We want to build a powered home exerciser for stiff knees, the kind physios call a CPM machine. The customer is a rental firm that lends them to patients after surgery. They own the machines and pay for every repair, so worn parts have to come out with hand tools, without scrapping the drive. The patient lies face down on the floor with the thigh strapped down, and the machine bends and straightens the lower leg. One machine has to serve left or right legs. Their technician can change it over between patients.

It should go from straight to at least 120 degrees of bend. A relaxed leg must get within 2 degrees of straight, and normal use must never take it past. The shin support has to adjust from 350 to 410 mm from the knee. Reckon on 5 kg of lower leg, and 300 N of thigh resting on the machine. It must push with 200 N at 380 mm from the knee at any angle, but never with more than 400 N, wherever the support is set. One sweep should take between half a minute and a minute. It moves only while the patient holds a control, which needs 2 m of reach. On letting go it stops, and the leg stays put.

It runs from a 24 V adapter and may draw 50 W at most. Keep it under 12 kg, and small enough to store under a bed: 900 x 450 x 350 mm. We'll make 2,000 a year and need to build each for about 220 euros. We have our own sheet metal, welding, machining and coating, plus the usual outside suppliers for castings, forgings, mouldings, rubber, extrusions, gears, springs, textiles, bent tube, woodwork and electronics.

The designer's answer:

**The last few degrees set the drive**

200 N at 380 mm is 76 N m about the knee, and the brief wants it at every angle. The first choice is where to apply it. A gearbox on the knee axis, with an 80 mm output wheel, carries 76 / 0.04 = 1,900 N on its teeth through the whole sweep, and sits right beside the patient's knee. A rod that pushes an arm at a 132 mm radius needs only 580 N at mid travel. I take the rod.

Its price is a short lever at both ends. The rod pin lies 127 mm along the arm and 37 mm off it, and the rear pin is 494 mm from the pivot. Between 375 and 620 mm of pin distance the arm swings from 42 to 180 degrees, which is 138 degrees of bend. The lever is 66 mm when fully bent and 36 mm when straight, so straightening needs 76 / 0.036 = 2,100 N. A 160 mm crank would ease that, but it needs 295 mm of stroke and leaves 351 mm between the pins when bent. My actuator is 130 mm longer than its stroke, so it would need 425 mm.

A 28 W motor at 5,500 rpm gives 0.0486 N m. Three spur stages (12:40, 10:37, 11:49) make 54.9:1 onto a Tr12 x 3 screw. With an estimated 35% efficiency, thrust is 0.0486 x 54.9 x 0.35 x 2π / 0.003 = 1,960 N. The last two degrees need more than that rating, so I allow a short peak of 2,500 N.

That peak can't be available everywhere: 2,500 N on the 132 mm lever would press the shin with about 870 N. Hall switches in the actuator find a magnet in the nut and step the motor's current limit: 900 N at mid range, 1,300 N near fully bent, and 1,300, 1,800 and 2,500 N in steps toward straight. The switches near fully bent are a more sensitive type than the others, so that they still feel the magnet at the end of the stroke, 6.7 mm away. The knee gets 76 to 120 N m, except in two short gaps between switches, worked out in the check below.

**Keeping the thrust out of the floor plate**

The base is one 2 mm sheet, folded to 800 x 380 mm, with a floor between two raised rails. At straight, the thrust runs about 70 mm above the middle of a 20 mm deep beam under the rail: 2,500 x 70 = 175 N m trying to bend the rail and spread the brackets. The rail and its flange alone have about a quarter of the bending stiffness of a 50 x 20 x 1.5 mm box tube. Doubling the sheet would add about 5 kg and break the mass limit; the tube adds 1 kg. So an S355 beam lies under the working rail, and the four M8 rail bolts screw into bosses welded into it. Its weakest section, at the window for the strap's anchor, sees about 220 MPa.

Both rails have the same holes and strap slot. For the other leg, brackets, beam, strap and mechanism move across, and the inner arm is pulled out and turned.

**Arm and roller**

The outer arm is a 25.4 mm square steel tube and the inner one a 22 mm stainless tube, clamped by a star knob. Hand adjustment is enough for something set once per patient, and costs far less than a second drive. An M8 stop screw in a slot of the inner tube keeps the roller's middle between 350 and 410 mm, where 110 mm of overlap remains. Without it the roller could go in to 309 mm, and the tube could be pulled out too far. The screw comes out only for a changeover. The slot is in one wall, away from the patient, and changes sides when the inner tube is turned, so the outer tube has a threaded boss on each side. At the longest setting, 120 N m about the knee leaves 120 x 283 / 410 = 83 N m at the rod pin, or about 81 MPa in the outer tube.

The foam roller lies 108 mm to one side of the arm, so 200 N also twists the arm with 21.5 N m. The pivot sleeve is therefore 35.4 mm long, nearly filling the 38 mm between the cheeks, with a flanged plastic bush at each end. A strap plate hangs at each end of the roller; the ankle strap passes through both and round the shin, so the roller can pull as well as push. The thigh is held by a padded cuff and a strap anchored under the rail.

**Inside the actuator**

The guide tube is an aluminium extrusion. One section gives the bore, two ribs that stop the nut turning, four screw ports and a keel that holds the limit board. A plain tube would need the ribs, ports and keel as machined or added pieces, so the price aim decides this one. The 20 mm rod, with a 16 mm bore, buckles at about 8,200 N even if I count it as the whole 620 mm between pins.

A steel striker between nut and rod meets a microswitch at each end, which breaks the motor's current. If the straight switch fails, an acetal sleeve on the rod lands on the guide bush 1 mm later. At the bent end the nut lands on the gear case. Either way, the thrust stays inside the actuator.

One degree near straight is only 0.63 mm of stroke, less than the build tolerances. The rod end is therefore set on each machine by half turns of an M17 x 1 thread, with 5 kg on the roller, to the last position that doesn't pass straight. A ring locks it.

**How the pieces are made**

Base, brackets, lugs, motor cover and its far wall are laser cut; all but the lugs are then bent, with inside radii of 1.2 or 3 mm. Every cut edge of the base is broken by 0.4 mm for hands and strap. Pin holes are reamed in line. Gear case, gear cover and front cap are die cast in A380: at 2,000 a year that beats milling from solid, and asks for draft and even walls, with stock only where a face or seat is machined. The gears are hobbed. The two pinion shafts and the last two wheels are case hardened; the lightly loaded first wheel is brass. The nut is bronze; the rod's guide bush, the screw guide and the stop sleeve are acetal. Handset shells, keys and cuff are moulded ABS; mat, cuff lining and handset face are die cut. Motor, screw, bearing, gear bushes, switches, pins and screws are bought.

**Wiring, assembly and repair**

The adapter plugs into a wall that stays on the gear case when the motor cover lifts off. The junction board's plugs are all different, so leads can't be swapped. The handset has two held keys, and the bridge gets motor current only through a pressed key. Its cable runs free for 2.5 m to one clip on the rear bracket.

Nut, striker and rod go onto the screw first, then slide into the tube with the limit board, the striker between its switches. Tube, gears and cover follow on the gear case. The brackets are bolted through the rail to the beam, then arm and actuator are pinned. Clevis pins with R-clips release the actuator without tools, apart from the cable clip's screw. Pressed wheels are replaced with their shafts, and the nut with its rod, since adhesive locks their thread. Behind each gear bush is a 6 mm hole with a pressed aluminium plug: a punch drives plug and bush out together. For the two bushes in the gear case, the motor comes off first.

**Check against the brief**

- Bend: 138 degrees at the arm. Met; on the thigh pad the raised knee bends further than the arm, and how far must still be worked out.
- Relaxed leg within 2 degrees of straight: missed. The arm is set 0 to 0.8 degree short of straight, but the shin lies on the roller, whose top is then 70 mm above the mat. Over 382 mm that leaves the knee bent by about 10 degrees. A firm 65 mm pad must raise the thigh, so that 5 mm over 382 mm and the arm's setting leave at most 1.6 degrees. The knee then lies higher above the pivot: bend, force and strap have to be worked out again, and both foams tested: a pad that sinks leaves the knee bent, a roller that sinks lets it past straight.
- Never past straight in normal use: met at the arm; at the knee, to be tested with the thigh pad. A failed switch lets the arm go up to 1.6 degrees past.
- Shin support: 350 to 410 mm, between the ends of the stop screw's slot. Met.
- 200 N at every angle: when fully bent, the magnet is 6.7 mm from its sensors. Switches like the others may let go from 5.3 mm, in the last degree of bending, and 900 x 0.066 / 0.38 = 156 N would remain. The more sensitive ones must hold to 7 mm, for 1,300 x 0.066 / 0.38 = 226 N, and let go by 8.8 mm, where the lever has grown to 92 mm and the knee gets 1,300 x 0.092 = 120 N m. Their reach is to be tested. Toward straight, the pairs at 216, 227 and 238 mm of stroke lie 11 mm apart, so switches that reach only 5.3 mm leave two gaps of 0.4 mm at 900 N. In the worse one 900 x 0.061 / 0.38 = 144 N remains: missed, so these pairs must sit closer together or reach 5.5 mm. Elsewhere the least is 76 N m, which is 200 N with nothing to spare: to be tested.
- 400 N limit: 120 / 0.35 = 343 N at the shortest setting, square to the arm; at 309 mm, without the stop screw, it would be 388 N. To be tested, since thrust follows screw friction; each machine is trimmed on a load cell. Near full bend I estimate that the thigh pad slants the shin by 30 degrees to the arm: 343 / cos 30° = 396 N leaves no room for a slicker screw, so the current limit there must be worked out again with the pad.
- 5 kg leg and 300 N thigh: six feet carry the floor directly. To be tested.
- Sweep: 245 / 5.0 = 49 s; I estimate 42 to 52 s with load. To be tested. The knee moves at 8 degrees a second near straight, against 2 at mid range.
- Letting go: the screw's lead angle is 5.2 degrees, against a friction angle of 7.1 at a coefficient of 0.12. With slicker grease it relies on the shorted motor. To be tested.
- Control reach: 2.5 m. Met.
- Supply: 24 V x (1.95 + 0.045) A = 48 W with the electronics, at the calculated current limit. Not shown for every machine: a stiffer screw is trimmed to more current, so the trim must be capped at 2.03 A and the thrust checked there.
- Mass: 9.4 kg by my first estimate; the pieces as sized add up to nearer 10.4. To be weighed.
- Storage, arm bent and pushed in: about 800 x 405 x 330 mm with the cable. Met.
- Either leg: met by the mechanism, but the rod end must be set again after a changeover, and on the other rail the supply and handset leads leave on the patient's side, where a route clear of the thigh must still be worked out.
- Repair with hand tools: met for pins, rod and nut, gears, gear bushes, motor and boards. Without the punch holes, a worn gear bush would have to be replaced with its half of the case.
- Cost: not costed. The folded base, castings, extrusion, hand telescope and microswitches serve it.

One more weak spot is frame stretch. Against a fully stiff knee the beam alone would let the pins spread about 1.9 mm, leaving the arm 3 degrees short. The rail helps; how much needs a test.

I haven't drawn the thigh pad yet, so the model that follows lacks it. That holds up its release.

design.py (build123d, millimetres) builds the pieces and their assembly, and ends with product, the parts list, where each made piece names the folder of its shop programs. Its other words: bodies: what moves as one, the first standing still; joins: how the copies of a body hold; joints: a tree, each at 0 in the pose drawn; holds_by: the pair that keeps a setting, or hand, or load; stops: copies that meet at the end of a range; loops: pins that close a linkage; couples: gears, screws, belts and cables; followers: pushed along until they touch; springs: their two ends; cables: drawn only; order: each copy with the way it comes from, and how far; show: about six seconds of the product at work; beside: lies by the product; in_place: wound, tied or threaded where it sits; carries: the load of its use; yearly: how many are made in a year; spec: the ratings, loads, sizes and flows of such a product; drives: what moves each axis; tools: tool points with their payload. Part 1 of 3:

FILE: design.py
"""Electric knee flexion and extension trainer, with its mechanism on the far rail."""

import math
from functools import cache

from build123d import *


# Base: a floor between two raised rails, with feet under both, so that the flanges stand 10 clear of the ground and of the handset's cable
BASE_LENGTH, BASE_WIDTH, BASE_T, BASE_BEND = 800, 380, 2, 3
RAIL_TOP, RAIL_WIDTH, RAIL_FLANGE, FLANGE_R = 30, 65, 20, 2
STEP_HEIGHT, STEP_ANGLE = 8, 30
BASE_EDGE = 0.4  # every cut edge is broken on both sides, for the hands, the thigh and the strap
FLOOR_TOP = RAIL_TOP - STEP_HEIGHT
RAIL_Y, RAIL_HOLE = 155, 10
STRAP_SLOT_X, STRAP_SLOT = 180, (62, 7)
MAT_LENGTH, MAT_WIDTH, MAT_T, MAT_R = 765, 218, 3, 1.5
MAT_TOP = FLOOR_TOP + MAT_T
RAIL_UNDER = RAIL_TOP - BASE_T
FOOT_D, FOOT_H, FOOT_PITCH = 30, FLOOR_TOP - BASE_T, (345, 180)
CORNER_FOOT_D, CORNER_FOOT_PITCH = 25, (770, 340)

# A box beam under the working rail closes the linkage; both brackets are screwed to it through the rail, and it moves with them to the other rail
BEAM_FROM, BEAM_TO, BEAM_WIDTH, BEAM_HEIGHT, BEAM_WALL, BEAM_R = 30, 640, 50, 20, 1.5, 3
BEAM_WINDOW = (64, 22, 6)  # keeps the strap's anchor in place
BEAM_BOSS_D, BEAM_BOSS_PROUD = 14, 2  # the bosses stand out below for their welds

# Brackets
PLATE_T, PLATE_BEND, BRACKET_HOLE = 3, 3, 8.4  # close holes, so that the beam sets the distance between the pins
PIVOT_X, PIVOT_RISE = 85, 23
PIVOT_WIDTH, PIVOT_LENGTH, PIVOT_HEIGHT, PIVOT_BOLTS = 44, 104, 52, (-40, 40)
SCALE_T, SCALE_STEP, TICK_W, TICK_DEEP, TICK_LONG, TICK_SHORT, TICK_RIM = 0.8, 5, 0.4, 0.3, 9, 5, 1.5
REAR_X, REAR_RISE = 578, 55
REAR_WIDTH, REAR_LENGTH, REAR_FRONT, REAR_BACK, REAR_BOLTS = 61, 95, 83, 50, (-16.5, 32.5)
PIN_D, PIN_HOLE, SCALE_HOLE = 8, 8.1, 8.4  # clevis pins to ISO 2341, in holes that are reamed in line
CLIP_AT, CLIP_REACH, CLIP_WIDTH, CLIP_T, CLIP_GAP = (-25, 18), 10, 10, 1.2, 0.05  # a P-clip on the rear bracket's far cheek takes the pull of the handset's cable
M3_HOLE, M4_HOLE, M3_CORE, M4_CORE = 3.4, 4.4, 2.5, 3.3

# Arm; z runs along it from the pivot, x toward the actuator
ARM_ANGLE, ARM_STRAIGHT = 70.5, 180
TUBE, TUBE_WALL, TUBE_R = 25.4, 1.5, 2  # tube with its inner seam removed
ARM_FOOT, ARM_MOUTH, KNOB_AT = -11, 218, 192
VENT_AT, VENT_D, STUD_HOLE = 26, 4, 9
SLEEVE_D, SLEEVE_LENGTH, SLEEVE_BORE = 14, 35.4, 10
LUG_FROM, LUG_TO, LUG_OUT, LUG_SHOULDER, LUG_NOSE, LUG_R, LUG_GAP, LUG_T = 100, 141, 49, 29, 125, 9, 20.6, 2.5
ROD_PIN_OUT, ROD_PIN_AT = 37, 127
BOSS_THREAD, NUT_FLATS, NUT_H, SET_SCREW = 8, 13, 6.8, 10  # all clamp bosses are welded nuts
KNOB_D, KNOB_H, KNOB_HUB_H, KNOB_STUD, KNOB_LOBES = 30, 13, 4, 16, 6
INNER, INNER_WALL, INNER_R = 22, 2, 2.5
INNER_LENGTH = 338
LABEL_SEAT, LABEL_FROM_TOP = (116, 14, 0.4, 3.5), 110  # length, width, depth and corner radius of the shallow groove on the knob's side
ROLLER_AT, ROLLER_REACH = 382, (350, 410)
REACH_STOP_AT, REACH_STOP_LENGTH = 124, 12  # a screw in the outer arm; its slot in the inner arm stays below the knob's stud
REACH_SLOT = (ROLLER_REACH[1] - ROLLER_REACH[0] + BOSS_THREAD, 9)
HEAD_ABOVE, HEAD_BELOW, HEAD_BOSS_AT, LID_T = 36, 14, 21, 2
INNER_TOP = ROLLER_AT + HEAD_ABOVE
ROLLER_D, ROLLER_LENGTH, ROLLER_EDGE = 85, 167, 12
AXLE_D, AXLE_WALL, AXLE_PLAY, PLATE_PLAY = 20, 2.5, 0.4, 0.6
ROLLER_BORE = AXLE_D - 1
SPACER_D, SPACER_H, SPACER_RELIEF = 26, 4, 1.8  # the ankle strap passes between each plate and the foam
STRAP_PLATE_TOP, STRAP_PLATE_FOOT, STRAP_PLATE_ABOVE, STRAP_PLATE_BELOW, STRAP_PLATE_R = 36, 80, 13.5, 36, 3
PLATE_SLOT, PLATE_SLOT_DROP = (60, 3), 29  # for the ankle strap
AXLE_LENGTH = ROLLER_LENGTH + 3 * SPACER_H + PLATE_T + AXLE_PLAY
AXLE_CAP_D, AXLE_CAP_H, AXLE_CAP_DISH, AXLE_CAP_SLOT, AXLE_CAP_TURN = 22, 2.5, (16, 0.8), (14, 2, 2), 30  # dish: across, deep; slot: long, wide, deep
CAP_SHOULDER, CAP_SHOULDER_H = 18, PLATE_T + AXLE_PLAY  # the outer plate swings on it, between the axle's end and the cap's head
CAP_THREAD, CAP_SHANK, CAP_RELIEF, AXLE_THREAD_DEEP = 16, 11, 14.6, 14  # M16 x 1

# Actuator; z runs along it from the rear pin, y up toward the motor, x toward the mat
CLOSED, STROKE = 375, 245  # between the pins
THRUST, PEAK_THRUST, SHIN_FORCE = 1960, 2500, 200
MOTOR_RPM, LEAD, SCREW_D = 5500, 3, 12  # Tr12 x 3, 7H on 7e, to ISO 2904; screw and gears are packed with lithium EP2 grease
MOTOR_Y, MOTOR_D, MOTOR_LENGTH, MOTOR_PILOT, MOTOR_SHAFT, MOTOR_SHAFT_LENGTH = 40, 38, 60, 13, 3.175, 16.5
MOTOR_PCD, MOTOR_TURN, MOTOR_TAG_PITCH, MOTOR_SEAT = 25, 145, 20, MOTOR_PILOT + 0.05
MOTOR_SPOT_D, MOTOR_SPOT_DEEP = 6.5, 0.5  # seats of the motor's screws
PINION_TEETH, SHIFTS, BACKLASH = (12, 10, 11), (0.3, 0.4, 0.4), 0.05  # first, second and last stage
MODULES, WHEEL_TEETH, WHEEL_WIDTHS = (0.5, 0.8, 0.8), (40, 37, 49), (6, 6, 10)
WHEEL_Z, PINION_OVER = (30, 18, 26), 1  # rear faces of the wheels; the pinions stand over them at both ends
SECOND_TURN = 76  # of the second shaft about the lead screw
JOURNAL, JOURNAL_PLAY, JOURNAL_LENGTH, SHAFT_FLOAT = 4, 0.03, 3.5, 0.2
WHEEL_SEATS, SEAT_SHOULDERS, WHEEL_PRESS = (5, 6), (1.5, 1.4), (0.015, 0.02)  # the shoulders stay under the pinions' roots
MOTOR_PINION_WIDTH, MOTOR_PINION_BORE = WHEEL_WIDTHS[0] + PINION_OVER, 3.162  # a 0.1245 inch reamer, 0.013 under the shaft
BUSH_D, BUSH_H, BUSH_BOSS, BUSH_FACE = 8, 4, 11.5, 13.5
PUNCH_HOLE, PUNCH_PLUG_H = 6, 3  # behind each bush; a punch drives plug and bush out together
CASE_WIDTH, CASE_BOTTOM, CASE_TOP, CASE_R_BOTTOM, CASE_R_TOP, CASE_WALL = 49, -25, 60.5, 4, 14, 2.3
CASE_BACK, CASE_SPLIT, CASE_FRONT, CASE_ROOM = 9, 27, 45.5, 15
DRAFT_OUT, DRAFT_IN, DRAFT_CORE, STOCK, LEAD_IN = 1.2, 2.5, 3.5, 0.4, 0.4
CASE_SCREWS, CASE_BOSS = [(-20.5, -21), (20.5, -21), (-19.2, 51.5), (19.2, 51.5)], 7.4
CASE_DOWELS, DOWEL_BOSS, DOWEL_D, DOWEL_DEEP, DOWEL_FIT = [(-21, 15), (0, 57)], 6.4, 3, 6.5, 0.02
CASE_THREAD_DEEP, CASE_DRILL_DEEP, CASE_BLEND = 13.5, 15.5, 2
PAD_X, PAD_WIDTH, PAD_Y, PAD_END, PAD_THREAD_DEEP, PAD_DRILL_DEEP = 13, 11, -25.1, 49, 6, 7.5  # seats of the motor cover
EAR_FACE, EAR_T, EAR_R, EAR_ROOT, EAR_HOLE, EAR_SPACER = 23.2, 6.5, 8, 22, 8.1, 4
BEARING_BORE, BEARING_D, BEARING_H, BEARING_RING, BEARING_LIP = 10, 26, 12, 15.1, 22  # 3000, two rows
BEARING_Z = CASE_SPLIT + CASE_ROOM
RETAINER_SIDE, RETAINER_T = 31, 2
KEY_W, KEY_LENGTH, KEY_Z, KEY_SUNK, KEYWAY_TO = 3, 10, 29, 1.8, 6.4  # DIN 6885
HUB_D, HUB_NOSE, HUB_NOSE_H = 18, 15, 0.8
SCREW_TAIL, SCREW_COLLAR, SCREW_COLLAR_H, SCREW_TIP = 16.5, 14, 4, 335
SCREW_RELIEF_D, SCREW_RELIEF_W = 8, 3 * LEAD  # the thread runs out in this neck, and the nut passes over it at the bent end
SCREW_THREAD_FROM = BEARING_Z + BEARING_H + SCREW_COLLAR_H + SCREW_RELIEF_W
GUIDE_FROM, GUIDE_TO, GUIDE_D, GUIDE_BORE, SPIGOT_H = 57, 349, 30.4, 26.4, 3
LOBE_PITCH, LOBE_D, PORT_D, PORT_SLIT, TAPPING_HOLE = 23.6, 8.4, 2.3, 1.4, 3.2
RIB_AT, RIB_D, RIB_GROOVE = 14.1, 4.6, 5.2  # keep the nut from turning
KEEL_WIDTH, KEEL_BOTTOM, KEEL_WALL, CHANNEL = 18.4, -25, 1.2, 13.6
STRIP_WIDTH, STRIP_T, STRIP_TOP, STRIP_PLAY = 15.6, 1, -19.8, 0.15  # the limit board's switches and sensors face the nut
BUFFER_D, BUFFER_H, BUFFER_SQUEEZE, BUFFER_Y = 8, 4, 0.5, -19.2  # the board is pinched between two rubber buffers, and gives way if a switch is overrun
STRIP_FROM, STRIP_LENGTH = GUIDE_FROM + BUFFER_H - BUFFER_SQUEEZE, GUIDE_TO - GUIDE_FROM - 2 * (BUFFER_H - BUFFER_SQUEEZE)
STRIP_PLUG_Y, KEEL_WINDOW = 2.9, (17, 3)  # the board's plug goes in through the keel's side, inside the motor cover
NUT_Z, NUT_HEAD, NUT_NECK, NUT_D, NUT_RAMP = 61.5, 12, 14, 25.8, 1  # with the rod drawn in; it clears a bore that is extruded 0.25 under size
MAGNET_D, MAGNET_T, MAGNET_SEAT, MAGNET_FLOOR, MAGNET_AT = 8, 5, 8.1, -8.2, 6.8  # in the nut's underside, its south pole outward
STRIKER_D, STRIKER_T, STRIKER_PLAY, STRIKER_PILOT, STRIKER_TONGUE = 25.2, 1.2, 0.2, 1, (8, 17.8)  # clamped between nut and rod; its tongue runs in the keel
ROD_D, ROD_BORE, ROD_THREAD, ROD_THREAD_DEEP, RELIEF_D, RELIEF_W, ROD_EDGE = 20, 16, 17, 16, 15.6, 2, 0.4  # M17 x 1, whose ten turns are stronger than the rod's wall
END_NOSE, END_D, END_BODY, END_TAIL = 9, 19.4, 13, 31.5
END_SLOT, END_SLOT_TO, END_HOLE = 6, 11, 8.1
END_RECESS = (9, 2)  # clears the screw in the lead screw's tip
LOCK_RING_AT, LOCK_RING_H, LOCK_RING_HOLE, LOCK_RING_HOLES = 20.5, 5, 2.5, 4  # the rod end is set up to 2 either way, by half turns, and this ring locks it
STRIKER_Z = NUT_Z + NUT_HEAD
ROD_FROM = STRIKER_Z + STRIKER_T
ROD_LENGTH = CLOSED - LOCK_RING_AT - ROD_FROM
RING_D, RING_H, RING_HOLE = 15.7, 3.5, 4.2
CAP_H, CAP_RECESS, CAP_HOLE = 6, 3, 21
CAP_POCKET, CAP_POCKET_X = (3.2, 6, 1.2), 5.8  # core out the keel on both sides of the buffer
LINER_D, LINER_BORE, LINER_IN, WIPER_SEAT, WIPER_ROOM = 26, 20.1, 10, 23.4, 2.5

# At each end of the stroke the striker meets a microswitch head on, which breaks the motor's current and brakes it within 0.3 mm.
# Should one fail, the stop sleeve lands on the guide bush, or the nut on the gear case: the thrust then stays inside the actuator
LIMIT_SWITCH, LIMIT_FOOT, LIMIT_PIN_PITCH, LIMIT_PIN_D, LIMIT_PIN_LENGTH = (12.8, 6.5, 5.8), 1.5, 6.5, 2, 8  # it lies on its side, pinned to the board
LIMIT_PLUNGER_X, LIMIT_PLUNGER_D, LIMIT_FREE, LIMIT_PRESSED, LIMIT_TRAVEL = -1.5, 1.6, 5.9, 0.6, 0.7  # it changes over at 0.4
LIMIT_TERMINALS, LIMIT_TERMINAL_Y = (-5.08, 0, 5.08), -3.7  # common, normally open and normally closed
OVERRUN, STOP_D, STOP_BORE = 1, 23, ROD_D - 0.1
STOP_LENGTH = GUIDE_TO - LINER_IN - OVERRUN - STROKE - ROD_FROM

# Pairs of Hall switches on the limit board find the nut's magnet. Where both of a pair agree, they raise the motor's current limit:
# there the rod's lever about the knee is short (132 mm at mid range, 36 when straight). A blocked knee so gets
# 76 to 120 N m: 200 to 315 N on the roller as it is set here
SENSOR_ROW = 2.1  # to each side of the board's middle; a switch is on within 5.3 to 7.4 of the magnet, and the bent end's more sensitive pair within 7 to 8.8
LEAST_THRUST, THRUST_STEPS = 900, {PEAK_THRUST: (247.5,), 1800: (238,), 1300: (6.7, 216, 227)}  # N, and the strokes at which their pairs lie
IDLE_AMPS, NEWTONS_PER_AMP, LIMIT_VOLTS = 0.15, 1390, 2.5  # the limit is trimmed on each machine, with the roller on a load cell

# Motor cover and what it carries, in the actuator's coordinates
COVER_T, COVER_BEND, COVER_WIDTH, COVER_TOP, COVER_FROM, COVER_TO, COVER_GAP = 1.2, 1.2, 52.2, 62.2, 27, 170, 0.2
COVER_NOTCH, COVER_NOTCH_TOP, COVER_NOTCH_R = 35, 17.2, 1.5
COVER_LIP, COVER_EAR, COVER_EAR_SPAN = 6, 16, (50, 112)  # the cover laps over its far wall
COVER_SCREWS, CLINCH_D = [(52, 58), (52, 104)], 4.2
WALL_TOP, WALL_FOOT, WALL_FOOT_TIP = 59.5, (31, 140), 18  # the far wall stands on the gear case's pads, shields the limit board's plug and carries the electrics
COVER_HOLES, COVER_HOLE_Y, COVER_HOLE_D = (108, 148), 17, 6
COVER_EDGE = PAD_Y + COVER_BEND
STANDOFF_D, STANDOFF_H = 4.2, 5
SOCKET_AT, SOCKET_HOLE, SOCKET_FLATS = (48, 156), 12.2, 11.2
RELIEF_AT, RELIEF_HOLE, RELIEF_FLATS = (48, 130), 10, 9
BOARD_T, BOARD_HOLE, BOARD_R = 1.6, 3.2, 2
JUNCTION_AT, JUNCTION_SIZE, JUNCTION_CENTRE = (17, 110), (61, 45), (26.5, 0.5)
JUNCTION_SCREWS = [(0, -3), (40, -3)]  # a driver passes over the guide tube
PLUG_PITCH, PLUG_DEEP, PLUG_HIGH, PLUG_PIN, PLUG_PIN_HOLE = 3.96, 8.5, 16.5, 1.1, 1.7  # JST VH
JUNCTION_PLUGS, JUNCTION_ROW = {"supply": (33.6, 2), "handset": (46.6, 4)}, 14  # place and poles
XH_PITCH, XH_END, XH_DEEP, XH_HIGH, XH_Y, XH_PIN = 2.5, 2.45, 5.75, 9.8, -0.5, 0.64  # JST XH
MOTOR_PLUG_AT, MOTOR_POLES, MOTOR_PIN_HOLE = 3.4, 2, 1  # an XH plug, so that the motor's lead and the supply's VH lead can't be swapped
RIBBON_AT, RIBBON_POLES, RIBBON_PIN_HOLE = 18.5, 7, 0.95  # a flat cable joins the junction board to the limit board
RIBBON_Z = JUNCTION_AT[1] + RIBBON_AT
LIMIT_HEADER, LIMIT_PLUG, LIMIT_PLUG_OUT = (14.3, 6.2, 2), (12, 5.5, 1.7), 1.2  # Molex Pico-Lock
CABLE_D, RIBBON_T, WIRE_D = 4.5, 1.4, 1.6
SPARE_FROM, SPARE_TO, SPARE_RUNS, SPARE_PITCH = 465, 675, 8, 34  # the handset's spare cable lies loose on the ground between the feet
SUPPLY_VOLTS, LOGIC_VOLTS, MOTOR_OHMS = 24, 5, 12  # the motor as a load at its highest current limit

# Handset; y runs from its tail to its nose
HANDSET_AT, HANDSET_TURN = (716, -44), -6
NOSE_R, TAIL_R, TAIL_Y, FLANK_R = 29, 21, -56, 220
HANDSET_H, HANDSET_EDGE, SHELL_WALL, SHELL_DRAFT, SEAM = 25, 7, 2.2, 2, 0.2
TONGUE_H, TONGUE_T, TONGUE_PLAY = 1.6, 1, 0.1
FACE_INSET, FACE_T = 8.2, 0.5
KEY_Y, KEYS_SIZE, KEYS_WEB, KEY_PROUD, KEY_PLAY = -7, (31, 13), 1.6, 2, 0.25
FACE_WINDOW = (KEYS_SIZE[0] + 0.4, KEYS_SIZE[1] + 0.4, 5.2)
KEY_WALL, KEY_FLANGE, KEY_STEM, KEY_TRAVEL, KEY_X = 1.2, 1, 3, 1.2, 7.5
KEY_CEILING, KEY_SPRING_D, KEY_SPRING_WIRE, KEY_SPRING_COILS, KEY_SPRING_FREE = 1.5, 4.6, 0.4, 5, 11.5  # with its switch, a key takes about 4 N
HANDSET_SCREWS, HANDSET_BOARD_Z = [(0, 13), (-12.5, -28), (12.5, -28)], 6
HANDSET_BOARD, HANDSET_BOARD_Y, HANDSET_PLUG_Y = (34, 72), -17, -36
POST_D, POST_HOLE, WELL_D = 6.1, 2.3, 6
KEY_SWITCH, KEY_SWITCH_PINS, PLUNGER_X, PLUNGER_D = (19.8, 6.4, 10.2), (-8, 0.8, 8), -2.5, 2
SWITCH_PIN, SWITCH_PIN_HOLE = (0.5, 1.2), 1.4
BOARD_TOP = HANDSET_BOARD_Z + BOARD_T
KEY_FOOT = BOARD_TOP + KEY_SWITCH[2] + KEY_TRAVEL
BOOT_LENGTH, BOOT_D, BOOT_TIP, BOOT_NECK, BOOT_FLANGE = 30, 10, 7.5, 7, 11

# Cuff and strap; y runs along the strap from the rail's slot
CUFF_X, CUFF_TURN, CUFF_Y = 177, 4, -96
CUFF_SIZE, CUFF_R, CUFF_CORNER, CUFF_T, LINING_T, LINING_INSET = (110, 108), 100, 12, 2.5, 5, 3.5
BRIDGE_SIZE, BRIDGE_RISE, BRIDGE_DRAFT = (62, 46), 7, 10
STRAP_W, STRAP_T = 50, 1.5
STRAP_NEAR, STRAP_FAR = (-178, 107, 22), (1, 93, 12)  # the loop's upper corners and their radii
STRAP_FOLD, STRAP_END = (0, 41), -150  # its spare length is folded back inside the loop
STRAP_LAYER, STRAP_LAP = STRAP_T + 0.1, 75  # its end is laid back on it and sewn with a box and cross
ANCHOR_D, ANCHOR_LENGTH, ANCHOR_WAIST, ANCHOR_END = 12, 62, 7, 5  # a spool whose ends pass neither the strap's eye nor the rail's slot
ANKLE_STRAP_AT, ANKLE_STRAP_FOLD = (500, 262), 140  # it lies folded behind the machine; in use it passes both plates and round the shin

UP = (Align.CENTER, Align.CENTER, Align.MIN)
DOWN = (Align.CENTER, Align.CENTER, Align.MAX)


def polar(radius, angle, centre=(0, 0)):
    return centre[0] + radius * math.cos(math.radians(angle)), centre[1] + radius * math.sin(math.radians(angle))


def bearing_of(a, b):
    return math.degrees(math.atan2(b[1] - a[1], b[0] - a[0]))


def corner_angle(a, b, opposite):
    """The angle between the sides a and b of a triangle."""
    return math.degrees(math.acos((a * a + b * b - opposite * opposite) / (2 * a * b)))


# The linkage, in the side view
PIVOT, REAR = (PIVOT_X, RAIL_TOP + PIVOT_RISE), (REAR_X, RAIL_TOP + REAR_RISE)
CRANK, CRANK_LAG = math.hypot(ROD_PIN_AT, ROD_PIN_OUT), math.degrees(math.atan2(ROD_PIN_OUT, ROD_PIN_AT))
ROD_PIN = polar(CRANK, ARM_ANGLE - CRANK_LAG, PIVOT)
ROD_OUT = math.dist(ROD_PIN, REAR) - CLOSED
TILT = 180 - bearing_of(REAR, ROD_PIN)
ARM_BENT = corner_angle(CRANK, math.dist(PIVOT, REAR), CLOSED) + bearing_of(PIVOT, REAR) + CRANK_LAG

# The gear train: motor, first shaft, second shaft, lead screw
CENTRES = [module * (pinion + wheel) / 2 for module, pinion, wheel in zip(MODULES, PINION_TEETH, WHEEL_TEETH)]
MOTOR_AT = (0, MOTOR_Y)
SECOND_AT = polar(CENTRES[2], SECOND_TURN)
FIRST_AT = polar(CENTRES[0], bearing_of(MOTOR_AT, SECOND_AT) - corner_angle(CENTRES[0], math.dist(MOTOR_AT, SECOND_AT), CENTRES[1]), MOTOR_AT)
GEAR_AXES = [MOTOR_AT, FIRST_AT, SECOND_AT, (0, 0)]
RATIOS = [wheel / pinion for pinion, wheel in zip(PINION_TEETH, WHEEL_TEETH)]
ROD_SPEED = MOTOR_RPM / math.prod(RATIOS) * LEAD / 60
SHAFT_FROM, SHAFT_TO = CASE_SPLIT - CASE_ROOM + BUSH_H + SHAFT_FLOAT, CASE_SPLIT + CASE_ROOM - BUSH_H - SHAFT_FLOAT
MOTOR_SCREWS = [polar(MOTOR_PCD / 2, MOTOR_TURN + turn, MOTOR_AT) for turn in (0, 180)]
LOBES = [(x * LOBE_PITCH / 2, y * LOBE_PITCH / 2) for x in (-1, 1) for y in (-1, 1)]
RIBS = [(-RIB_AT, 0), (RIB_AT, 0)]


# ---------------------------------------------------------------- shared shapes

def folds(corners, thickness):
    """A bent strip as (straight, turn, inside radius) steps, from the corners (a, b, inside radius) of its middle line."""
    steps, used = [], 0
    for before, here, after in zip(corners, corners[1:], corners[2:]):
        turn = (bearing_of(here, after) - bearing_of(before, here) + 180) % 360 - 180
        setback = (here[2] + thickness / 2) * math.tan(math.radians(abs(turn) / 2))
        steps.append((math.dist(before[:2], here[:2]) - used - setback, turn, here[2]))
        used = setback
    return [*steps, (math.dist(corners[-2][:2], corners[-1][:2]) - used, 0, 0)]


def strip(corners, thickness):
    """The section of that strip."""
    with BuildSketch() as section:
        with BuildLine():
            ends = []
            for side in (thickness / 2, -thickness / 2):
                heading = bearing_of(corners[0], corners[1])
                start = spot = polar(side, heading + 90, corners[0])
                for straight, turn, radius in folds(corners, thickness):
                    if straight > 0.001:
                        Line(spot, spot := polar(straight, heading, spot))
                    if turn:
                        reach = math.copysign(radius + thickness / 2, turn) - side
                        centre = polar(reach, heading + 90, spot)
                        ThreePointArc(spot, polar(reach, heading - 90 + turn / 2, centre), spot := polar(reach, heading - 90 + turn, centre))
                        heading += turn
                ends.append((start, spot))
            for a, b in zip(*ends):
                Line(a, b)
        make_face()
    return section.sketch


def drafted(outline, height, angle, low=0, edge=0):
    """A block over the outline, from z = low up, that narrows by the angle; edge rounds its top."""
    with BuildPart() as block:
        extrude(Plane.XY.offset(low) * outline, amount=height, dir=(0, 0, 1))
        draft(block.faces().filter_by(Plane.XY, reverse=True), Plane.XY.offset(low), angle)
        if edge:
            fillet(block.faces().sort_by(Axis.Z)[-1].edges(), edge)
    return block.part


def corners_of(sketch):
    """Where the outline has a kink."""
    ends = [(edge.position_at(t), edge.tangent_at(t)) for edge in sketch.edges() for t in (0, 1)]
    ways = [(vertex, [way for at, way in ends if (at - Vector(vertex)).length < 0.001]) for vertex in sketch.vertices()]
    return [vertex for vertex, (a, b) in ways if abs(a.dot(b)) < 0.999]


def turned(profile):
    """A round piece about z from its (radius, z) outline."""
    with BuildPart() as piece:
        with BuildSketch(Plane.XZ):
            with BuildLine():
                Polyline(*profile, close=True)
            make_face()
        revolve(axis=Axis.Z)
    return piece.part


def ring_profile(outside, bore, low, high, edge, mouth):
    a, b = bore / 2, outside / 2
    return list(dict.fromkeys([(a + mouth, low), (b - edge, low), (b, low + edge), (b, high - edge), (b - edge, high), (a + mouth, high), (a, high - mouth), (a, low + mouth)]))


def drill_hole(d, deep):
    """The room that a 140 degree drill leaves below z = 0, deep to its shoulder."""
    return turned([(0, 0), (d / 2, 0), (d / 2, -deep), (0, -deep - d / 2 * math.tan(math.radians(20)))])


def square_tube(side, wall, radius, low, high):
    with BuildPart() as tube:
        with BuildSketch(Plane.XY.offset(low)):
            RectangleRounded(side, side, radius)
            RectangleRounded(side - 2 * wall, side - 2 * wall, radius - wall, mode=Mode.SUBTRACT)
        extrude(amount=high - low)
    return tube.part


def tip_diameter(module, teeth, shift):
    return module * (teeth + 2 + 2 * shift)


def gear_outline(module, teeth, shift):
    """Involute teeth of 20 degrees, one of them on +x."""
    pressure = math.radians(20)
    pitch, tip = module * teeth / 2, tip_diameter(module, teeth, shift) / 2
    base, root = pitch * math.cos(pressure), tip - 2.25 * module
    half = (math.pi / 2 + 2 * shift * math.tan(pressure)) / teeth - BACKLASH / (2 * pitch) + math.tan(pressure) - pressure
    start = max(base, root)
    radii = [start + (tip - start) * (k / 4) ** 1.5 for k in range(5)]
    flank = [(r, math.degrees(half - math.tan(lean := math.acos(min(base / r, 1))) + lean)) for r in radii]
    with BuildSketch() as outline:
        with BuildLine():
            for k in range(teeth):
                middle, step = k * 360 / teeth, 360 / teeth
                for side in (-1, 1):
                    Spline(*[polar(r, middle + side * angle) for r, angle in flank])
                    if root < base:
                        Line(polar(root, middle + side * flank[0][1]), polar(base, middle + side * flank[0][1]))
                ThreePointArc(*[polar(tip, middle + side * flank[-1][1]) for side in (-1, 0, 1)])
                ThreePointArc(*[polar(root, middle + angle) for angle in (flank[0][1], step / 2, step - flank[0][1])])
        make_face()
    return outline.sketch


# ---------------------------------------------------------------- base and brackets

def base_corners():
    edge, rail, floor = (BASE_WIDTH - BASE_T) / 2, RAIL_TOP - BASE_T / 2, FLOOR_TOP - BASE_T / 2
    crest = BASE_WIDTH / 2 - RAIL_WIDTH
    foot = crest - STEP_HEIGHT / math.tan(math.radians(STEP_ANGLE))
    half = [(foot, floor, BASE_BEND), (crest, rail, BASE_BEND), (edge, rail, BASE_BEND), (edge, RAIL_TOP - RAIL_FLANGE, 0)]
    return [(-y, z, r) for y, z, r in reversed(half)] + half


RAIL_HOLES_X = [PIVOT_X + x for x in PIVOT_BOLTS] + [REAR_X + x for x in REAR_BOLTS]


def make_base():
    with BuildPart() as base:
        extrude(Plane.YZ * strip(base_corners(), BASE_T), amount=BASE_LENGTH, dir=(1, 0, 0))
        fillet(base.edges().filter_by(Axis.Y).group_by(Axis.Z)[0], FLANGE_R)
        with BuildSketch(Plane.XY.offset(RAIL_TOP)):
            with Locations((0, -RAIL_Y), (0, RAIL_Y)):  # either rail takes the mechanism
                with Locations(*[(x, 0) for x in RAIL_HOLES_X]):
                    Circle(RAIL_HOLE / 2)
                with Locations((STRAP_SLOT_X, 0)):
                    SlotOverall(*STRAP_SLOT)
        extrude(amount=-BASE_T, mode=Mode.SUBTRACT)
        ends, flange_edges = base.faces().filter_by(Axis.X), base.faces().group_by(Axis.Z)[0]
        openings = [rim for face in base.faces() for rim in face.inner_wires()]
        chamfer([edge for cut in (*ends, *flange_edges, *openings) for edge in cut.edges()], BASE_EDGE)
    return base.part


def make_mat():
    with BuildPart() as mat:
        with BuildSketch():
            RectangleRounded(MAT_LENGTH, MAT_WIDTH, MAT_R)
        extrude(amount=MAT_T)
    return mat.part


def channel_corners(width, height):
    y = (width - PLATE_T) / 2
    return [(-y, height, 0), (-y, PLATE_T / 2, PLATE_BEND), (y, PLATE_T / 2, PLATE_BEND), (y, height, 0)]


def bracket(cheek, width, bolts):
    """A channel whose two cheeks have the given outline."""
    size = cheek.bounding_box().size
    with BuildPart() as channel:
        extrude(Plane.YZ * strip(channel_corners(width, size.Y + 1), PLATE_T), amount=size.X, both=True)
        extrude(Plane.XZ * cheek, amount=width, both=True, mode=Mode.INTERSECT)
        with Locations(*[(x, 0, 0) for x in bolts]):
            Cylinder(BRACKET_HOLE / 2, PLATE_T, align=UP, mode=Mode.SUBTRACT)
    return channel.part


def pivot_cheek(hole=PIN_HOLE, foot=0):
    half, spring = PIVOT_LENGTH / 2, PLATE_T + PLATE_BEND
    with BuildSketch() as cheek:
        with BuildLine():
            Polyline((-half, spring), (-half, foot), (half, foot), (half, spring))
            ThreePointArc((half, spring), (0, PIVOT_HEIGHT), (-half, spring))
        make_face()
        with Locations((0, PIVOT_RISE)):
            Circle(hole / 2, mode=Mode.SUBTRACT)
    return cheek.sketch


def make_pivot_bracket():
    return bracket(pivot_cheek(), PIVOT_WIDTH, PIVOT_BOLTS)


def scale_ticks():
    """Both ends of each tick; they point at the pivot."""
    rise = PIVOT_HEIGHT - PLATE_T - PLATE_BEND
    radius = (PIVOT_LENGTH ** 2 / 4 + rise ** 2) / (2 * rise)
    above = PIVOT_RISE - (PIVOT_HEIGHT - radius)
    ticks = []
    for k, angle in enumerate(range(-10, 191, SCALE_STEP)):
        x, y = polar(above, angle)
        outer = math.sqrt((radius - TICK_RIM) ** 2 - x * x) - y
        ticks.append([polar(r, angle, (0, PIVOT_RISE)) for r in (outer - (TICK_SHORT if k % 2 else TICK_LONG), outer)])
    return ticks


def scale_outline():
    return pivot_cheek(SCALE_HOLE, foot=0.5)


def make_angle_scale():
    with BuildPart() as scale_plate:
        extrude(scale_outline(), amount=SCALE_T, dir=(0, 0, 1))
        with BuildSketch(Plane.XY.offset(SCALE_T)):
            for inner, outer in scale_ticks():
                with Locations(Location(inner, bearing_of(inner, outer))):
                    Rectangle(math.dist(inner, outer), TICK_W, align=(Align.MIN, Align.CENTER))
        extrude(amount=-TICK_DEEP, mode=Mode.SUBTRACT)
    return scale_plate.part


def rear_cheek():
    half = REAR_LENGTH / 2
    with BuildSketch() as cheek:
        Polygon((-half, 0), (half, 0), (half, REAR_BACK), (-half, REAR_FRONT), align=None)
        fillet(cheek.vertices().sort_by(Axis.Y)[2:], 2)
        with Locations((0, REAR_RISE)):
            Circle(PIN_HOLE / 2, mode=Mode.SUBTRACT)
    return cheek.sketch


def make_rear_bracket():
    with BuildPart() as channel:
        add(bracket(rear_cheek(), REAR_WIDTH, REAR_BOLTS))
        with BuildSketch(Plane.XZ):
            with Locations(CLIP_AT):
                Circle(2)  # M4
        extrude(amount=-REAR_WIDTH, mode=Mode.SUBTRACT)
    return channel.part


def make_rail_beam():
    """Its z runs along the rail, and its y up."""
    with BuildPart() as beam:
        with BuildSketch():
            RectangleRounded(BEAM_WIDTH, BEAM_HEIGHT, BEAM_R)
            RectangleRounded(BEAM_WIDTH - 2 * BEAM_WALL, BEAM_HEIGHT - 2 * BEAM_WALL, BEAM_R - BEAM_WALL, mode=Mode.SUBTRACT)
        extrude(amount=BEAM_TO - BEAM_FROM)
        with Locations(*[(0, 0, x - BEAM_FROM) for x in RAIL_HOLES_X]):
            Cylinder(BEAM_BOSS_D / 2, BEAM_HEIGHT, rotation=(90, 0, 0), mode=Mode.SUBTRACT)
        with BuildSketch(Plane.ZX):
            with Locations((CUFF_X - BEAM_FROM, 0)):
                RectangleRounded(*BEAM_WINDOW)
        extrude(amount=BEAM_HEIGHT, mode=Mode.SUBTRACT)
    return beam.part


def beam_boss_profile(bore=BOSS_THREAD):
    return ring_profile(BEAM_BOSS_D - 0.1, bore, 0, BEAM_HEIGHT + BEAM_BOSS_PROUD, 0.5, 0.2 + (BOSS_THREAD - bore) / 2)


def make_beam_boss():
    """It is welded into both walls, flush with the upper one."""
    return turned(beam_boss_profile())


# ---------------------------------------------------------------- arm and roller

def make_outer_arm():
    with BuildPart() as arm:
        add(square_tube(TUBE, TUBE_WALL, TUBE_R, ARM_FOOT, ARM_MOUTH))
        Cylinder(SLEEVE_D / 2, TUBE, rotation=(90, 0, 0), mode=Mode.SUBTRACT)
        with BuildSketch(Plane.YZ):
            with Locations((0, KNOB_AT)):
                Circle(STUD_HOLE / 2)
            with Locations((0, VENT_AT)):
                Circle(VENT_D / 2)
        extrude(amount=-TUBE, mode=Mode.SUBTRACT)
        with BuildSketch(Plane.XZ):
            with Locations((0, REACH_STOP_AT)):
                Circle(STUD_HOLE / 2)
        extrude(amount=TUBE, both=True, mode=Mode.SUBTRACT)  # the stop screw takes either side
    return arm.part


def sleeve_profile(bore=SLEEVE_BORE):
    return ring_profile(SLEEVE_D - 0.1, bore, -SLEEVE_LENGTH / 2, SLEEVE_LENGTH / 2, 0.4, 0.4 + (SLEEVE_BORE - bore) / 2)


def make_pivot_sleeve():
    return turned(sleeve_profile())


def lug_outline(hole=PIN_HOLE):
    with BuildSketch() as lug:
        Polygon((TUBE / 2, LUG_FROM), (LUG_SHOULDER, LUG_FROM), (LUG_OUT, LUG_NOSE), (LUG_OUT, LUG_TO), (TUBE / 2, LUG_TO), align=None)
        fillet(lug.vertices().group_by(Axis.X)[-1], LUG_R)
        fillet(lug.vertices().group_by(Axis.Y)[0].sort_by(Axis.X)[-1], 3)
        with Locations((ROD_PIN_OUT, ROD_PIN_AT)):
            Circle(hole / 2, mode=Mode.SUBTRACT)
    return Pos(-ROD_PIN_OUT, -ROD_PIN_AT) * lug.sketch


def make_rod_lug():
    with BuildPart() as lug:
        extrude(lug_outline(), amount=LUG_T)
    return lug.part


def make_inner_arm():
    length, width, deep, radius = LABEL_SEAT
    with BuildPart() as arm:
        add(square_tube(INNER, INNER_WALL, INNER_R, -INNER_LENGTH, 0))
        with BuildSketch(Plane.YZ.offset(-INNER / 2)):
            with Locations((0, -LABEL_FROM_TOP)):
                RectangleRounded(width, length, radius)
        extrude(amount=deep, mode=Mode.SUBTRACT)
        with BuildSketch(Plane.XZ):
            with Locations((0, REACH_STOP_AT - INNER_TOP + ROLLER_AT - sum(ROLLER_REACH) / 2)):
                SlotOverall(*REACH_SLOT, rotation=90)
        extrude(amount=-INNER, mode=Mode.SUBTRACT)
    return arm.part


def make_head_sleeve():
    with BuildPart() as sleeve:
        add(square_tube(TUBE, TUBE_WALL, TUBE_R, -HEAD_BELOW, HEAD_ABOVE))
        with BuildSketch(Plane.YZ):
            with Locations((0, HEAD_BOSS_AT)):
                Circle(STUD_HOLE / 2)
        extrude(amount=-TUBE, mode=Mode.SUBTRACT)
    return sleeve.part


def make_head_lid():
    with BuildPart() as lid:
        with BuildSketch():
            RectangleRounded(TUBE, TUBE, TUBE_R)
        extrude(amount=LID_T)
    return lid.part


def make_roller_axle():
    with BuildPart() as axle:
        Cylinder(AXLE_D / 2, AXLE_LENGTH, align=UP)
        Hole(AXLE_D / 2 - AXLE_WALL)
        with Locations((0, 0, AXLE_LENGTH)):
            Cylinder(CAP_THREAD / 2, AXLE_THREAD_DEEP, align=DOWN, mode=Mode.SUBTRACT)
    return axle.part


def axle_cap_profile():
    head, shoulder, shank, top = AXLE_CAP_D / 2, CAP_SHOULDER / 2, CAP_THREAD / 2, CAP_SHOULDER_H + AXLE_CAP_H
    return [(0, -CAP_SHANK), (shank - 0.7, -CAP_SHANK), (shank, 0.7 - CAP_SHANK), (shank, -RELIEF_W), (CAP_RELIEF / 2, -RELIEF_W), (CAP_RELIEF / 2, 0),
            (shoulder, 0), (shoulder, CAP_SHOULDER_H), (head, CAP_SHOULDER_H), (head, top - 0.8), (head - 0.8, top), (0, top)]


def make_axle_cap():
    """A slotted shoulder screw; the axle's end is z = 0."""
    (dish, dish_deep), (slot_long, slot_wide, slot_deep), top = AXLE_CAP_DISH, AXLE_CAP_SLOT, CAP_SHOULDER_H + AXLE_CAP_H
    with BuildPart() as cap:
        add(turned(axle_cap_profile()))
        with Locations((0, 0, top)):
            Cylinder(dish / 2, dish_deep, align=DOWN, mode=Mode.SUBTRACT)
        with BuildSketch(Plane.XY.offset(top - dish_deep)):
            SlotOverall(slot_long, slot_wide)
        extrude(amount=-slot_deep, mode=Mode.SUBTRACT)
    return cap.part


def spacer_profile():
    a, b = (AXLE_D + AXLE_PLAY) / 2, SPACER_D / 2  # the deep countersink clears the axle's weld
    return [(a + SPACER_RELIEF, 0), (b, 0), (b, SPACER_H - 0.4), (b - 0.4, SPACER_H), (a, SPACER_H), (a, SPACER_RELIEF)]


def make_roller_spacer():
    return turned(spacer_profile())


def strap_plate(journal):
    with BuildPart() as plate:
        with BuildSketch() as outline:
            Polygon((-STRAP_PLATE_FOOT / 2, -STRAP_PLATE_BELOW), (STRAP_PLATE_FOOT / 2, -STRAP_PLATE_BELOW),
                    (STRAP_PLATE_TOP / 2, STRAP_PLATE_ABOVE), (-STRAP_PLATE_TOP / 2, STRAP_PLATE_ABOVE), align=None)
            fillet(outline.vertices(), STRAP_PLATE_R)
            Circle((journal + PLATE_PLAY) / 2, mode=Mode.SUBTRACT)
            with Locations((0, -PLATE_SLOT_DROP)):
                SlotOverall(*PLATE_SLOT, mode=Mode.SUBTRACT)
        extrude(amount=PLATE_T)
    return plate.part


def make_strap_plate():
    return strap_plate(CAP_SHOULDER)


def make_inner_strap_plate():
    return strap_plate(AXLE_D)


def make_foam_roller():
    with BuildPart() as roller:
        Cylinder(ROLLER_D / 2, ROLLER_LENGTH)
        fillet(roller.edges().filter_by(GeomType.CIRCLE), ROLLER_EDGE)
        Hole(ROLLER_BORE / 2)
    return roller.part


# ---------------------------------------------------------------- gear case

def case_outline(inset):
    with BuildSketch() as outline:
        with Locations((0, (CASE_TOP + CASE_BOTTOM) / 2)):
            Rectangle(CASE_WIDTH - 2 * inset, CASE_TOP - CASE_BOTTOM - 2 * inset)
        fillet(outline.vertices().group_by(Axis.Y)[-1], CASE_R_TOP - inset)
        fillet(outline.vertices().group_by(Axis.Y)[0], max(CASE_R_BOTTOM - inset, 1))
    return outline.sketch


def handed(points, hand):
    """The gear cover lies turned over, so that its x is the case's -x."""
    return [(hand * x, y) for x, y in points]


def case_room(hand):
    with BuildSketch() as outline:
        add(case_outline(CASE_WALL + CASE_BLEND))
        for spots, d in ((CASE_SCREWS, CASE_BOSS), (CASE_DOWELS, DOWEL_BOSS)):
            for at in handed(spots, hand):
                with Locations(Location(at, bearing_of((0, MOTOR_Y / 2), at))):
                    Circle(d / 2 + CASE_BLEND, mode=Mode.SUBTRACT)
        offset(amount=CASE_BLEND)
    with BuildPart() as room:
        add(drafted(outline.sketch, CASE_ROOM + STOCK, DRAFT_IN, -STOCK, 0.9))
        with Locations(*[(x, y, CASE_ROOM) for x, y in handed([FIRST_AT, SECOND_AT], hand)]):
            add(frustum(BUSH_BOSS + 0.5, -BUSH_H - STOCK, DRAFT_CORE), mode=Mode.SUBTRACT)
            add(frustum(BUSH_BOSS + 2, -1, 45), mode=Mode.SUBTRACT)
            add(frustum(BUSH_D - 1.2, -BUSH_H - STOCK, -DRAFT_CORE).moved(Pos(0, 0, -STOCK)))
    return room.part


def frustum(d, height, draft):
    """A round boss or core pin, d across at z = 0, that narrows by the draft toward z = height."""
    return turned([(0, 0), (d / 2, 0), (d / 2 - abs(height) * math.tan(math.radians(draft)), height), (0, height)])


def case_block(height):
    return drafted(case_outline(0), height + STOCK, DRAFT_OUT, -STOCK, 0.8)


def guide_outline(grow=0):
    """The ribbed tube from outside, which its seat and its cap repeat."""
    with BuildSketch() as outline:
        with Locations(Location((0, 0), -90)):
            Circle(GUIDE_D / 2 + grow)
        for at in LOBES:
            with Locations(Location(at, bearing_of(at, (0, 0)))):
                Circle(LOBE_D / 2 + grow)
        Rectangle(KEEL_WIDTH + 2 * grow, -KEEL_BOTTOM + min(grow, -grow), align=(Align.CENTER, Align.MAX))
        fillet(outline.vertices().group_by(Axis.Y)[0], 1.5)
        fillet(corners_of(outline), 0.8)
    return outline.sketch


@cache
def gear_case_casting():
    front, seat = CASE_FRONT - CASE_SPLIT, GUIDE_FROM - CASE_SPLIT
    with BuildPart() as case:
        add(case_block(front))
        with BuildSketch(Plane.XY.offset(-STOCK)):
            with Locations((-PAD_X, PAD_Y + 3.5), (PAD_X, PAD_Y + 3.5)):
                RectangleRounded(PAD_WIDTH, 9, 1.5)
        extrude(amount=PAD_END - CASE_SPLIT + STOCK, taper=DRAFT_OUT)
        add(drafted(guide_outline(0.6), seat - CASE_ROOM, 2, CASE_ROOM))
        with Locations((0, 0, seat)):
            Cylinder(LINER_D / 2, SPIGOT_H, align=UP)  # centres the tube
            with Locations(*RIBS):
                Cylinder(RIB_GROOVE / 2, SPIGOT_H, align=UP, mode=Mode.SUBTRACT)
        add(case_room(1), mode=Mode.SUBTRACT)
        with Locations((0, 0, CASE_ROOM)):
            add(frustum(BEARING_D - 2 * STOCK, BEARING_H - STOCK, DRAFT_IN), mode=Mode.SUBTRACT)
            add(frustum(BEARING_LIP + 0.4, seat + SPIGOT_H - CASE_ROOM, DRAFT_IN), mode=Mode.SUBTRACT)
            with Locations(MOTOR_AT):
                add(frustum(MOTOR_PILOT - 2 * STOCK, front - CASE_ROOM, DRAFT_CORE), mode=Mode.SUBTRACT)
        with BuildSketch(Plane.XY.offset(CASE_ROOM)):
            with Locations((0, KEEL_BOTTOM + 6.8)):
                RectangleRounded(CHANNEL, 5, 1.5)  # cores out the keel's seat
        extrude(amount=seat - CASE_ROOM - CASE_WALL, taper=DRAFT_CORE, mode=Mode.SUBTRACT)
        with Locations(*[(x, y, -STOCK) for x, y in CASE_SCREWS]):
            add(frustum(3, 8, DRAFT_CORE), mode=Mode.SUBTRACT)
    return case.part


def case_joint_cuts(hand):
    """What is machined alike in both halves: the joint face, the seats of the bushes, the punch holes behind them and the dowel holes."""
    with BuildPart() as cuts:
        Box(2 * CASE_WIDTH, 3 * CASE_TOP, 1, align=DOWN)
        with Locations(*handed([FIRST_AT, SECOND_AT], hand)):
            Cylinder(BUSH_FACE / 2, CASE_ROOM - BUSH_H, align=UP)
            Cylinder(BUSH_D / 2, CASE_ROOM, align=UP)
            Cylinder(PUNCH_HOLE / 2, CASE_ROOM + BUSH_H, align=UP)
        with Locations(*[Location(at, (180, 0, 0)) for at in [(x, y, 0) for x, y in handed(CASE_DOWELS, hand)]]):
            add(drill_hole(DOWEL_D - hand * DOWEL_FIT, DOWEL_DEEP))
    return cuts.part

def make_gear_case():
    with BuildPart() as case:
        add(gear_case_casting())
        add(case_joint_cuts(1), mode=Mode.SUBTRACT)
        with Locations((0, 0, CASE_ROOM)):
            Cylinder(BEARING_D / 2, BEARING_H, align=UP, mode=Mode.SUBTRACT)
            Cone(BEARING_D / 2 + LEAD_IN, BEARING_D / 2, LEAD_IN, align=UP, mode=Mode.SUBTRACT)
            for spots, d in (([MOTOR_AT], MOTOR_SEAT), (MOTOR_SCREWS, M3_HOLE), (LOBES, TAPPING_HOLE)):
                with Locations(*spots):
                    Cylinder(d / 2, GUIDE_FROM - BEARING_Z, align=UP, mode=Mode.SUBTRACT)
            with Locations(*MOTOR_SCREWS):
                Cylinder(MOTOR_SPOT_D / 2, MOTOR_SPOT_DEEP, align=UP, mode=Mode.SUBTRACT)
        with Locations(*[Location((x, y, 0), (180, 0, 0)) for x, y in CASE_SCREWS]):
            add(drill_hole(M4_CORE, CASE_DRILL_DEEP), mode=Mode.SUBTRACT)
            Cylinder(2, CASE_THREAD_DEEP, align=DOWN, mode=Mode.SUBTRACT)  # M4
        with Locations(Location((0, PAD_Y, CASE_FRONT - CASE_SPLIT), (90, 0, 0))):
            Box(CASE_WIDTH, CASE_WIDTH, 2, align=UP, mode=Mode.SUBTRACT)
            with Locations((-PAD_X, 0), (PAD_X, 0)):
                add(drill_hole(M3_CORE, PAD_DRILL_DEEP), mode=Mode.SUBTRACT)
                Cylinder(1.5, PAD_THREAD_DEEP, align=DOWN, mode=Mode.SUBTRACT)  # M3
    return case.part


@cache
def gear_cover_casting():
    back = CASE_SPLIT - CASE_BACK
    with BuildPart() as ears:
        with BuildSketch(Plane.YZ):
            with BuildLine():
                crown = CenterArc((0, CASE_SPLIT), EAR_R, 18, 144)
                Polyline(crown @ 1, (-EAR_ROOT / 2, back), (EAR_ROOT / 2, back), crown @ 0)
            make_face()
        extrude(amount=EAR_FACE, both=True)
        with BuildSketch(Plane.XY.offset(back)):
            with Locations((EAR_T / 2 - EAR_FACE, 0), (EAR_FACE - EAR_T / 2, 0)):
                Rectangle(EAR_T, 2 * EAR_ROOT)
        extrude(amount=CASE_BACK + EAR_R + 1, taper=DRAFT_OUT, mode=Mode.INTERSECT)
    with BuildPart() as cover:
        add(case_block(back))
        add(ears.part)
        add(case_room(-1), mode=Mode.SUBTRACT)
        for z, height in ((-STOCK, back / 2 + STOCK), (back, -back / 2)):
            with Locations(*[(x, y, z) for x, y in CASE_SCREWS]):
                add(frustum(4, height, DRAFT_CORE), mode=Mode.SUBTRACT)
    return cover.part


def make_gear_cover():
    with BuildPart() as cover:
        add(gear_cover_casting())
        add(case_joint_cuts(-1), mode=Mode.SUBTRACT)
        with Locations(*CASE_SCREWS):
            Hole(M4_HOLE / 2)
        with Locations((0, 0, CASE_SPLIT)):
            Cylinder(EAR_HOLE / 2, CASE_WIDTH, rotation=(0, 90, 0), mode=Mode.SUBTRACT)
    return cover.part


def make_bush_plug():
    with BuildPart() as plug:
        Cylinder((PUNCH_HOLE + DOWEL_FIT) / 2, PUNCH_PLUG_H, align=UP)
        chamfer(plug.edges().filter_by(GeomType.CIRCLE), 0.3)
    return plug.part


def make_bearing_retainer():
    with BuildPart() as retainer:
        with BuildSketch():
            RectangleRounded(RETAINER_SIDE, RETAINER_SIDE, (RETAINER_SIDE - LOBE_PITCH) / 2)
            Circle(BEARING_LIP / 2, mode=Mode.SUBTRACT)
            with Locations(*LOBES):
                Circle(TAPPING_HOLE / 2, mode=Mode.SUBTRACT)
        extrude(amount=RETAINER_T)
    return retainer.part


# ---------------------------------------------------------------- gears

def pinion_span(stage):
    """From and to, along a shaft that starts at its rear shoulder."""
    return WHEEL_Z[stage] - PINION_OVER - SHAFT_FROM, WHEEL_Z[stage] + WHEEL_WIDTHS[stage] + PINION_OVER - SHAFT_FROM


def wheel_bore(stage):
    return (*WHEEL_SEATS, BEARING_BORE + 0.02)[stage]


def wheel_profile(stage, stock=0):
    tip, bore, width = tip_diameter(MODULES[stage], WHEEL_TEETH[stage], -SHIFTS[stage]) / 2, wheel_bore(stage) / 2 - stock, WHEEL_WIDTHS[stage]
    end = BEARING_Z - WHEEL_Z[stage] if stage == 2 else width
    hub = [(HUB_D / 2, width), (HUB_D / 2, end - HUB_NOSE_H), (HUB_NOSE / 2, end - HUB_NOSE_H), (HUB_NOSE / 2, end)] if stage == 2 else []
    return [(bore + 0.3, 0), (tip, 0), (tip, width), *hub, (bore + 0.3, end), (bore, end - 0.3), (bore, 0.3)]


def motor_pinion_profile():
    return ring_profile(tip_diameter(MODULES[0], PINION_TEETH[0], SHIFTS[0]), MOTOR_PINION_BORE, 0, MOTOR_PINION_WIDTH, 0, 0.3)


def gear_disc(stage, teeth, shift, width, bore):
    with BuildPart() as disc:
        extrude(gear_outline(MODULES[stage], teeth, shift), amount=width, dir=(0, 0, 1))
        add(turned([(0, 0), (bore / 2 + 0.3, 0), (bore / 2, 0.3), (bore / 2, width - 0.3), (bore / 2 + 0.3, width), (0, width)]), mode=Mode.SUBTRACT)
    return disc.part


def make_motor_pinion():
    return gear_disc(0, PINION_TEETH[0], SHIFTS[0], MOTOR_PINION_WIDTH, MOTOR_PINION_BORE)


def make_first_wheel():
    return gear_disc(0, WHEEL_TEETH[0], -SHIFTS[0], WHEEL_WIDTHS[0], wheel_bore(0))


def make_second_wheel():
    return gear_disc(1, WHEEL_TEETH[1], -SHIFTS[1], WHEEL_WIDTHS[1], wheel_bore(1))


def make_screw_wheel():
    with BuildPart() as wheel:
        add(turned(wheel_profile(2)))
        with BuildSketch():
            Circle(tip_diameter(MODULES[2], WHEEL_TEETH[2], 0) / 2)
            add(gear_outline(MODULES[2], WHEEL_TEETH[2], -SHIFTS[2]), mode=Mode.SUBTRACT)
        extrude(amount=WHEEL_WIDTHS[2], mode=Mode.SUBTRACT)
        Box(KEYWAY_TO, KEY_W, BEARING_Z, align=(Align.MIN, Align.CENTER, Align.MIN), mode=Mode.SUBTRACT)
    return wheel.part


def shaft_profile(stage, stock=0):
    """The shaft that carries the pinion of this stage and the wheel of the one before."""
    length, (low, high) = SHAFT_TO - SHAFT_FROM, pinion_span(stage)
    journal, seat = (JOURNAL - JOURNAL_PLAY) / 2 + stock, (WHEEL_SEATS[stage - 1] + WHEEL_PRESS[stage - 1]) / 2 + stock
    tip, shoulder = tip_diameter(MODULES[stage], PINION_TEETH[stage], SHIFTS[stage]) / 2, (WHEEL_SEATS[stage - 1] + SEAT_SHOULDERS[stage - 1]) / 2
    wheel = WHEEL_Z[stage - 1] - SHAFT_FROM
    if stage == 1:
        middle = [(shoulder, 0), (shoulder, low), (tip, low), (tip, high), (shoulder, high), (shoulder, wheel), (seat, wheel), (seat, length - 0.4), (seat - 0.15, length)]
    else:
        wheel += WHEEL_WIDTHS[stage - 1]
        middle = [(seat - 0.15, 0), (seat, 0.4), (seat, wheel), (shoulder, wheel), (shoulder, low), (tip, low), (tip, high), (shoulder, high), (shoulder, length)]
    end = length + JOURNAL_LENGTH
    return [(0, -JOURNAL_LENGTH), (journal - 0.3, -JOURNAL_LENGTH), (journal, 0.3 - JOURNAL_LENGTH), (journal, 0), *middle,
            (journal, length), (journal, end - 0.3), (journal - 0.3, end), (0, end)]


def pinion_shaft(stage):
    low, high = pinion_span(stage)
    with BuildPart() as shaft:
        add(turned(shaft_profile(stage)))
        with BuildSketch(Plane.XY.offset(low)):
            Circle(tip_diameter(MODULES[stage], PINION_TEETH[stage], 1) / 2)
            add(gear_outline(MODULES[stage], PINION_TEETH[stage], SHIFTS[stage]), mode=Mode.SUBTRACT)
        extrude(amount=high - low, mode=Mode.SUBTRACT)
    return shaft.part


def make_first_pinion_shaft():
    return pinion_shaft(1)


def make_second_pinion_shaft():
    return pinion_shaft(2)


# ---------------------------------------------------------------- screw drive

def guide_section():
    with BuildSketch() as ribs:
        with Locations(*RIBS):
            Circle(RIB_D / 2)
        Circle(RIB_AT, mode=Mode.INTERSECT)
    with BuildSketch() as section:
        add(guide_outline())
        Circle(GUIDE_BORE / 2, mode=Mode.SUBTRACT)
        Rectangle(CHANNEL, -KEEL_BOTTOM - KEEL_WALL, align=(Align.CENTER, Align.MAX), mode=Mode.SUBTRACT)
        with Locations((0, STRIP_TOP - STRIP_T / 2)):
            Rectangle(STRIP_WIDTH + 2 * STRIP_PLAY, STRIP_T + 2 * STRIP_PLAY, mode=Mode.SUBTRACT)  # holds the limit board
        with Locations(*LOBES):
            Circle(PORT_D / 2, mode=Mode.SUBTRACT)  # screw ports, open to the bore
        for turn in (45, -45):
            Rectangle(LOBE_PITCH * math.sqrt(2), PORT_SLIT, rotation=turn, mode=Mode.SUBTRACT)
        add(ribs.sketch)
    return section.sketch


KEEL_WINDOW_AT = (STRIP_TOP - STRIP_T - LIMIT_HEADER[2] / 2, RIBBON_Z - GUIDE_FROM)


def make_guide_tube():
    with BuildPart() as tube:
        extrude(guide_section(), amount=GUIDE_TO - GUIDE_FROM)
        with BuildSketch(Plane.YZ):
            with Locations(KEEL_WINDOW_AT):
                SlotOverall(*KEEL_WINDOW, rotation=90)
        extrude(amount=KEEL_WIDTH, mode=Mode.SUBTRACT)
    return tube.part


def make_front_cap():
    with BuildPart() as cap:
        add(drafted(guide_outline(0.2), CAP_H, 2))
        add(frustum(LINER_D + 0.4, CAP_RECESS, DRAFT_IN), mode=Mode.SUBTRACT)
        add(frustum(CAP_HOLE + 0.4, CAP_H, DRAFT_CORE), mode=Mode.SUBTRACT)
        with Locations(*LOBES):
            add(frustum(TAPPING_HOLE + 0.7, CAP_H, DRAFT_CORE), mode=Mode.SUBTRACT)
        with BuildSketch():
            with Locations((-CAP_POCKET_X, BUFFER_Y), (CAP_POCKET_X, BUFFER_Y)):
                RectangleRounded(*CAP_POCKET)
        extrude(amount=CAP_RECESS, taper=5, mode=Mode.SUBTRACT)
    return cap.part


def liner_profile():
    a, b, top = LINER_BORE / 2, LINER_D / 2, LINER_IN + CAP_RECESS
    return [(a + 0.3, 0), (b - 0.5, 0), (b, 0.5), (b, top - 0.3), (b - 0.3, top), (WIPER_SEAT / 2, top), (WIPER_SEAT / 2, top - WIPER_ROOM), (a, top - WIPER_ROOM), (a, 0.3)]


def make_guide_bush():
    with BuildPart() as bush:
        add(turned(liner_profile()))
        with Locations(*RIBS):
            Cylinder(RIB_GROOVE / 2, LINER_IN, align=UP, mode=Mode.SUBTRACT)  # the ribs' ends hold it against the cap
    return bush.part


def nut_profile(bore=SCREW_D):
    head, neck, pilot, end = NUT_D / 2, ROD_THREAD / 2, NUT_HEAD + STRIKER_PILOT, NUT_HEAD + NUT_NECK
    return [(bore / 2, 0), (head - NUT_RAMP, 0), (head, NUT_RAMP), (head, NUT_HEAD - NUT_RAMP), (head - NUT_RAMP, NUT_HEAD), (neck, NUT_HEAD), (neck, pilot),
            (RELIEF_D / 2, pilot), (RELIEF_D / 2, pilot + RELIEF_W), (neck, pilot + RELIEF_W), (neck, end - 0.7), (neck - 0.7, end), (bore / 2, end)]


def make_drive_nut():
    with BuildPart() as nut:
        add(turned(nut_profile()))
        with Locations(*RIBS):
            Cylinder(RIB_GROOVE / 2, NUT_HEAD, align=UP, mode=Mode.SUBTRACT)
        with BuildSketch(Plane.XZ.offset(-MAGNET_FLOOR)):
            with Locations((0, MAGNET_AT)):
                Circle(MAGNET_SEAT / 2)
        extrude(amount=NUT_D / 2, mode=Mode.SUBTRACT)
    return nut.part
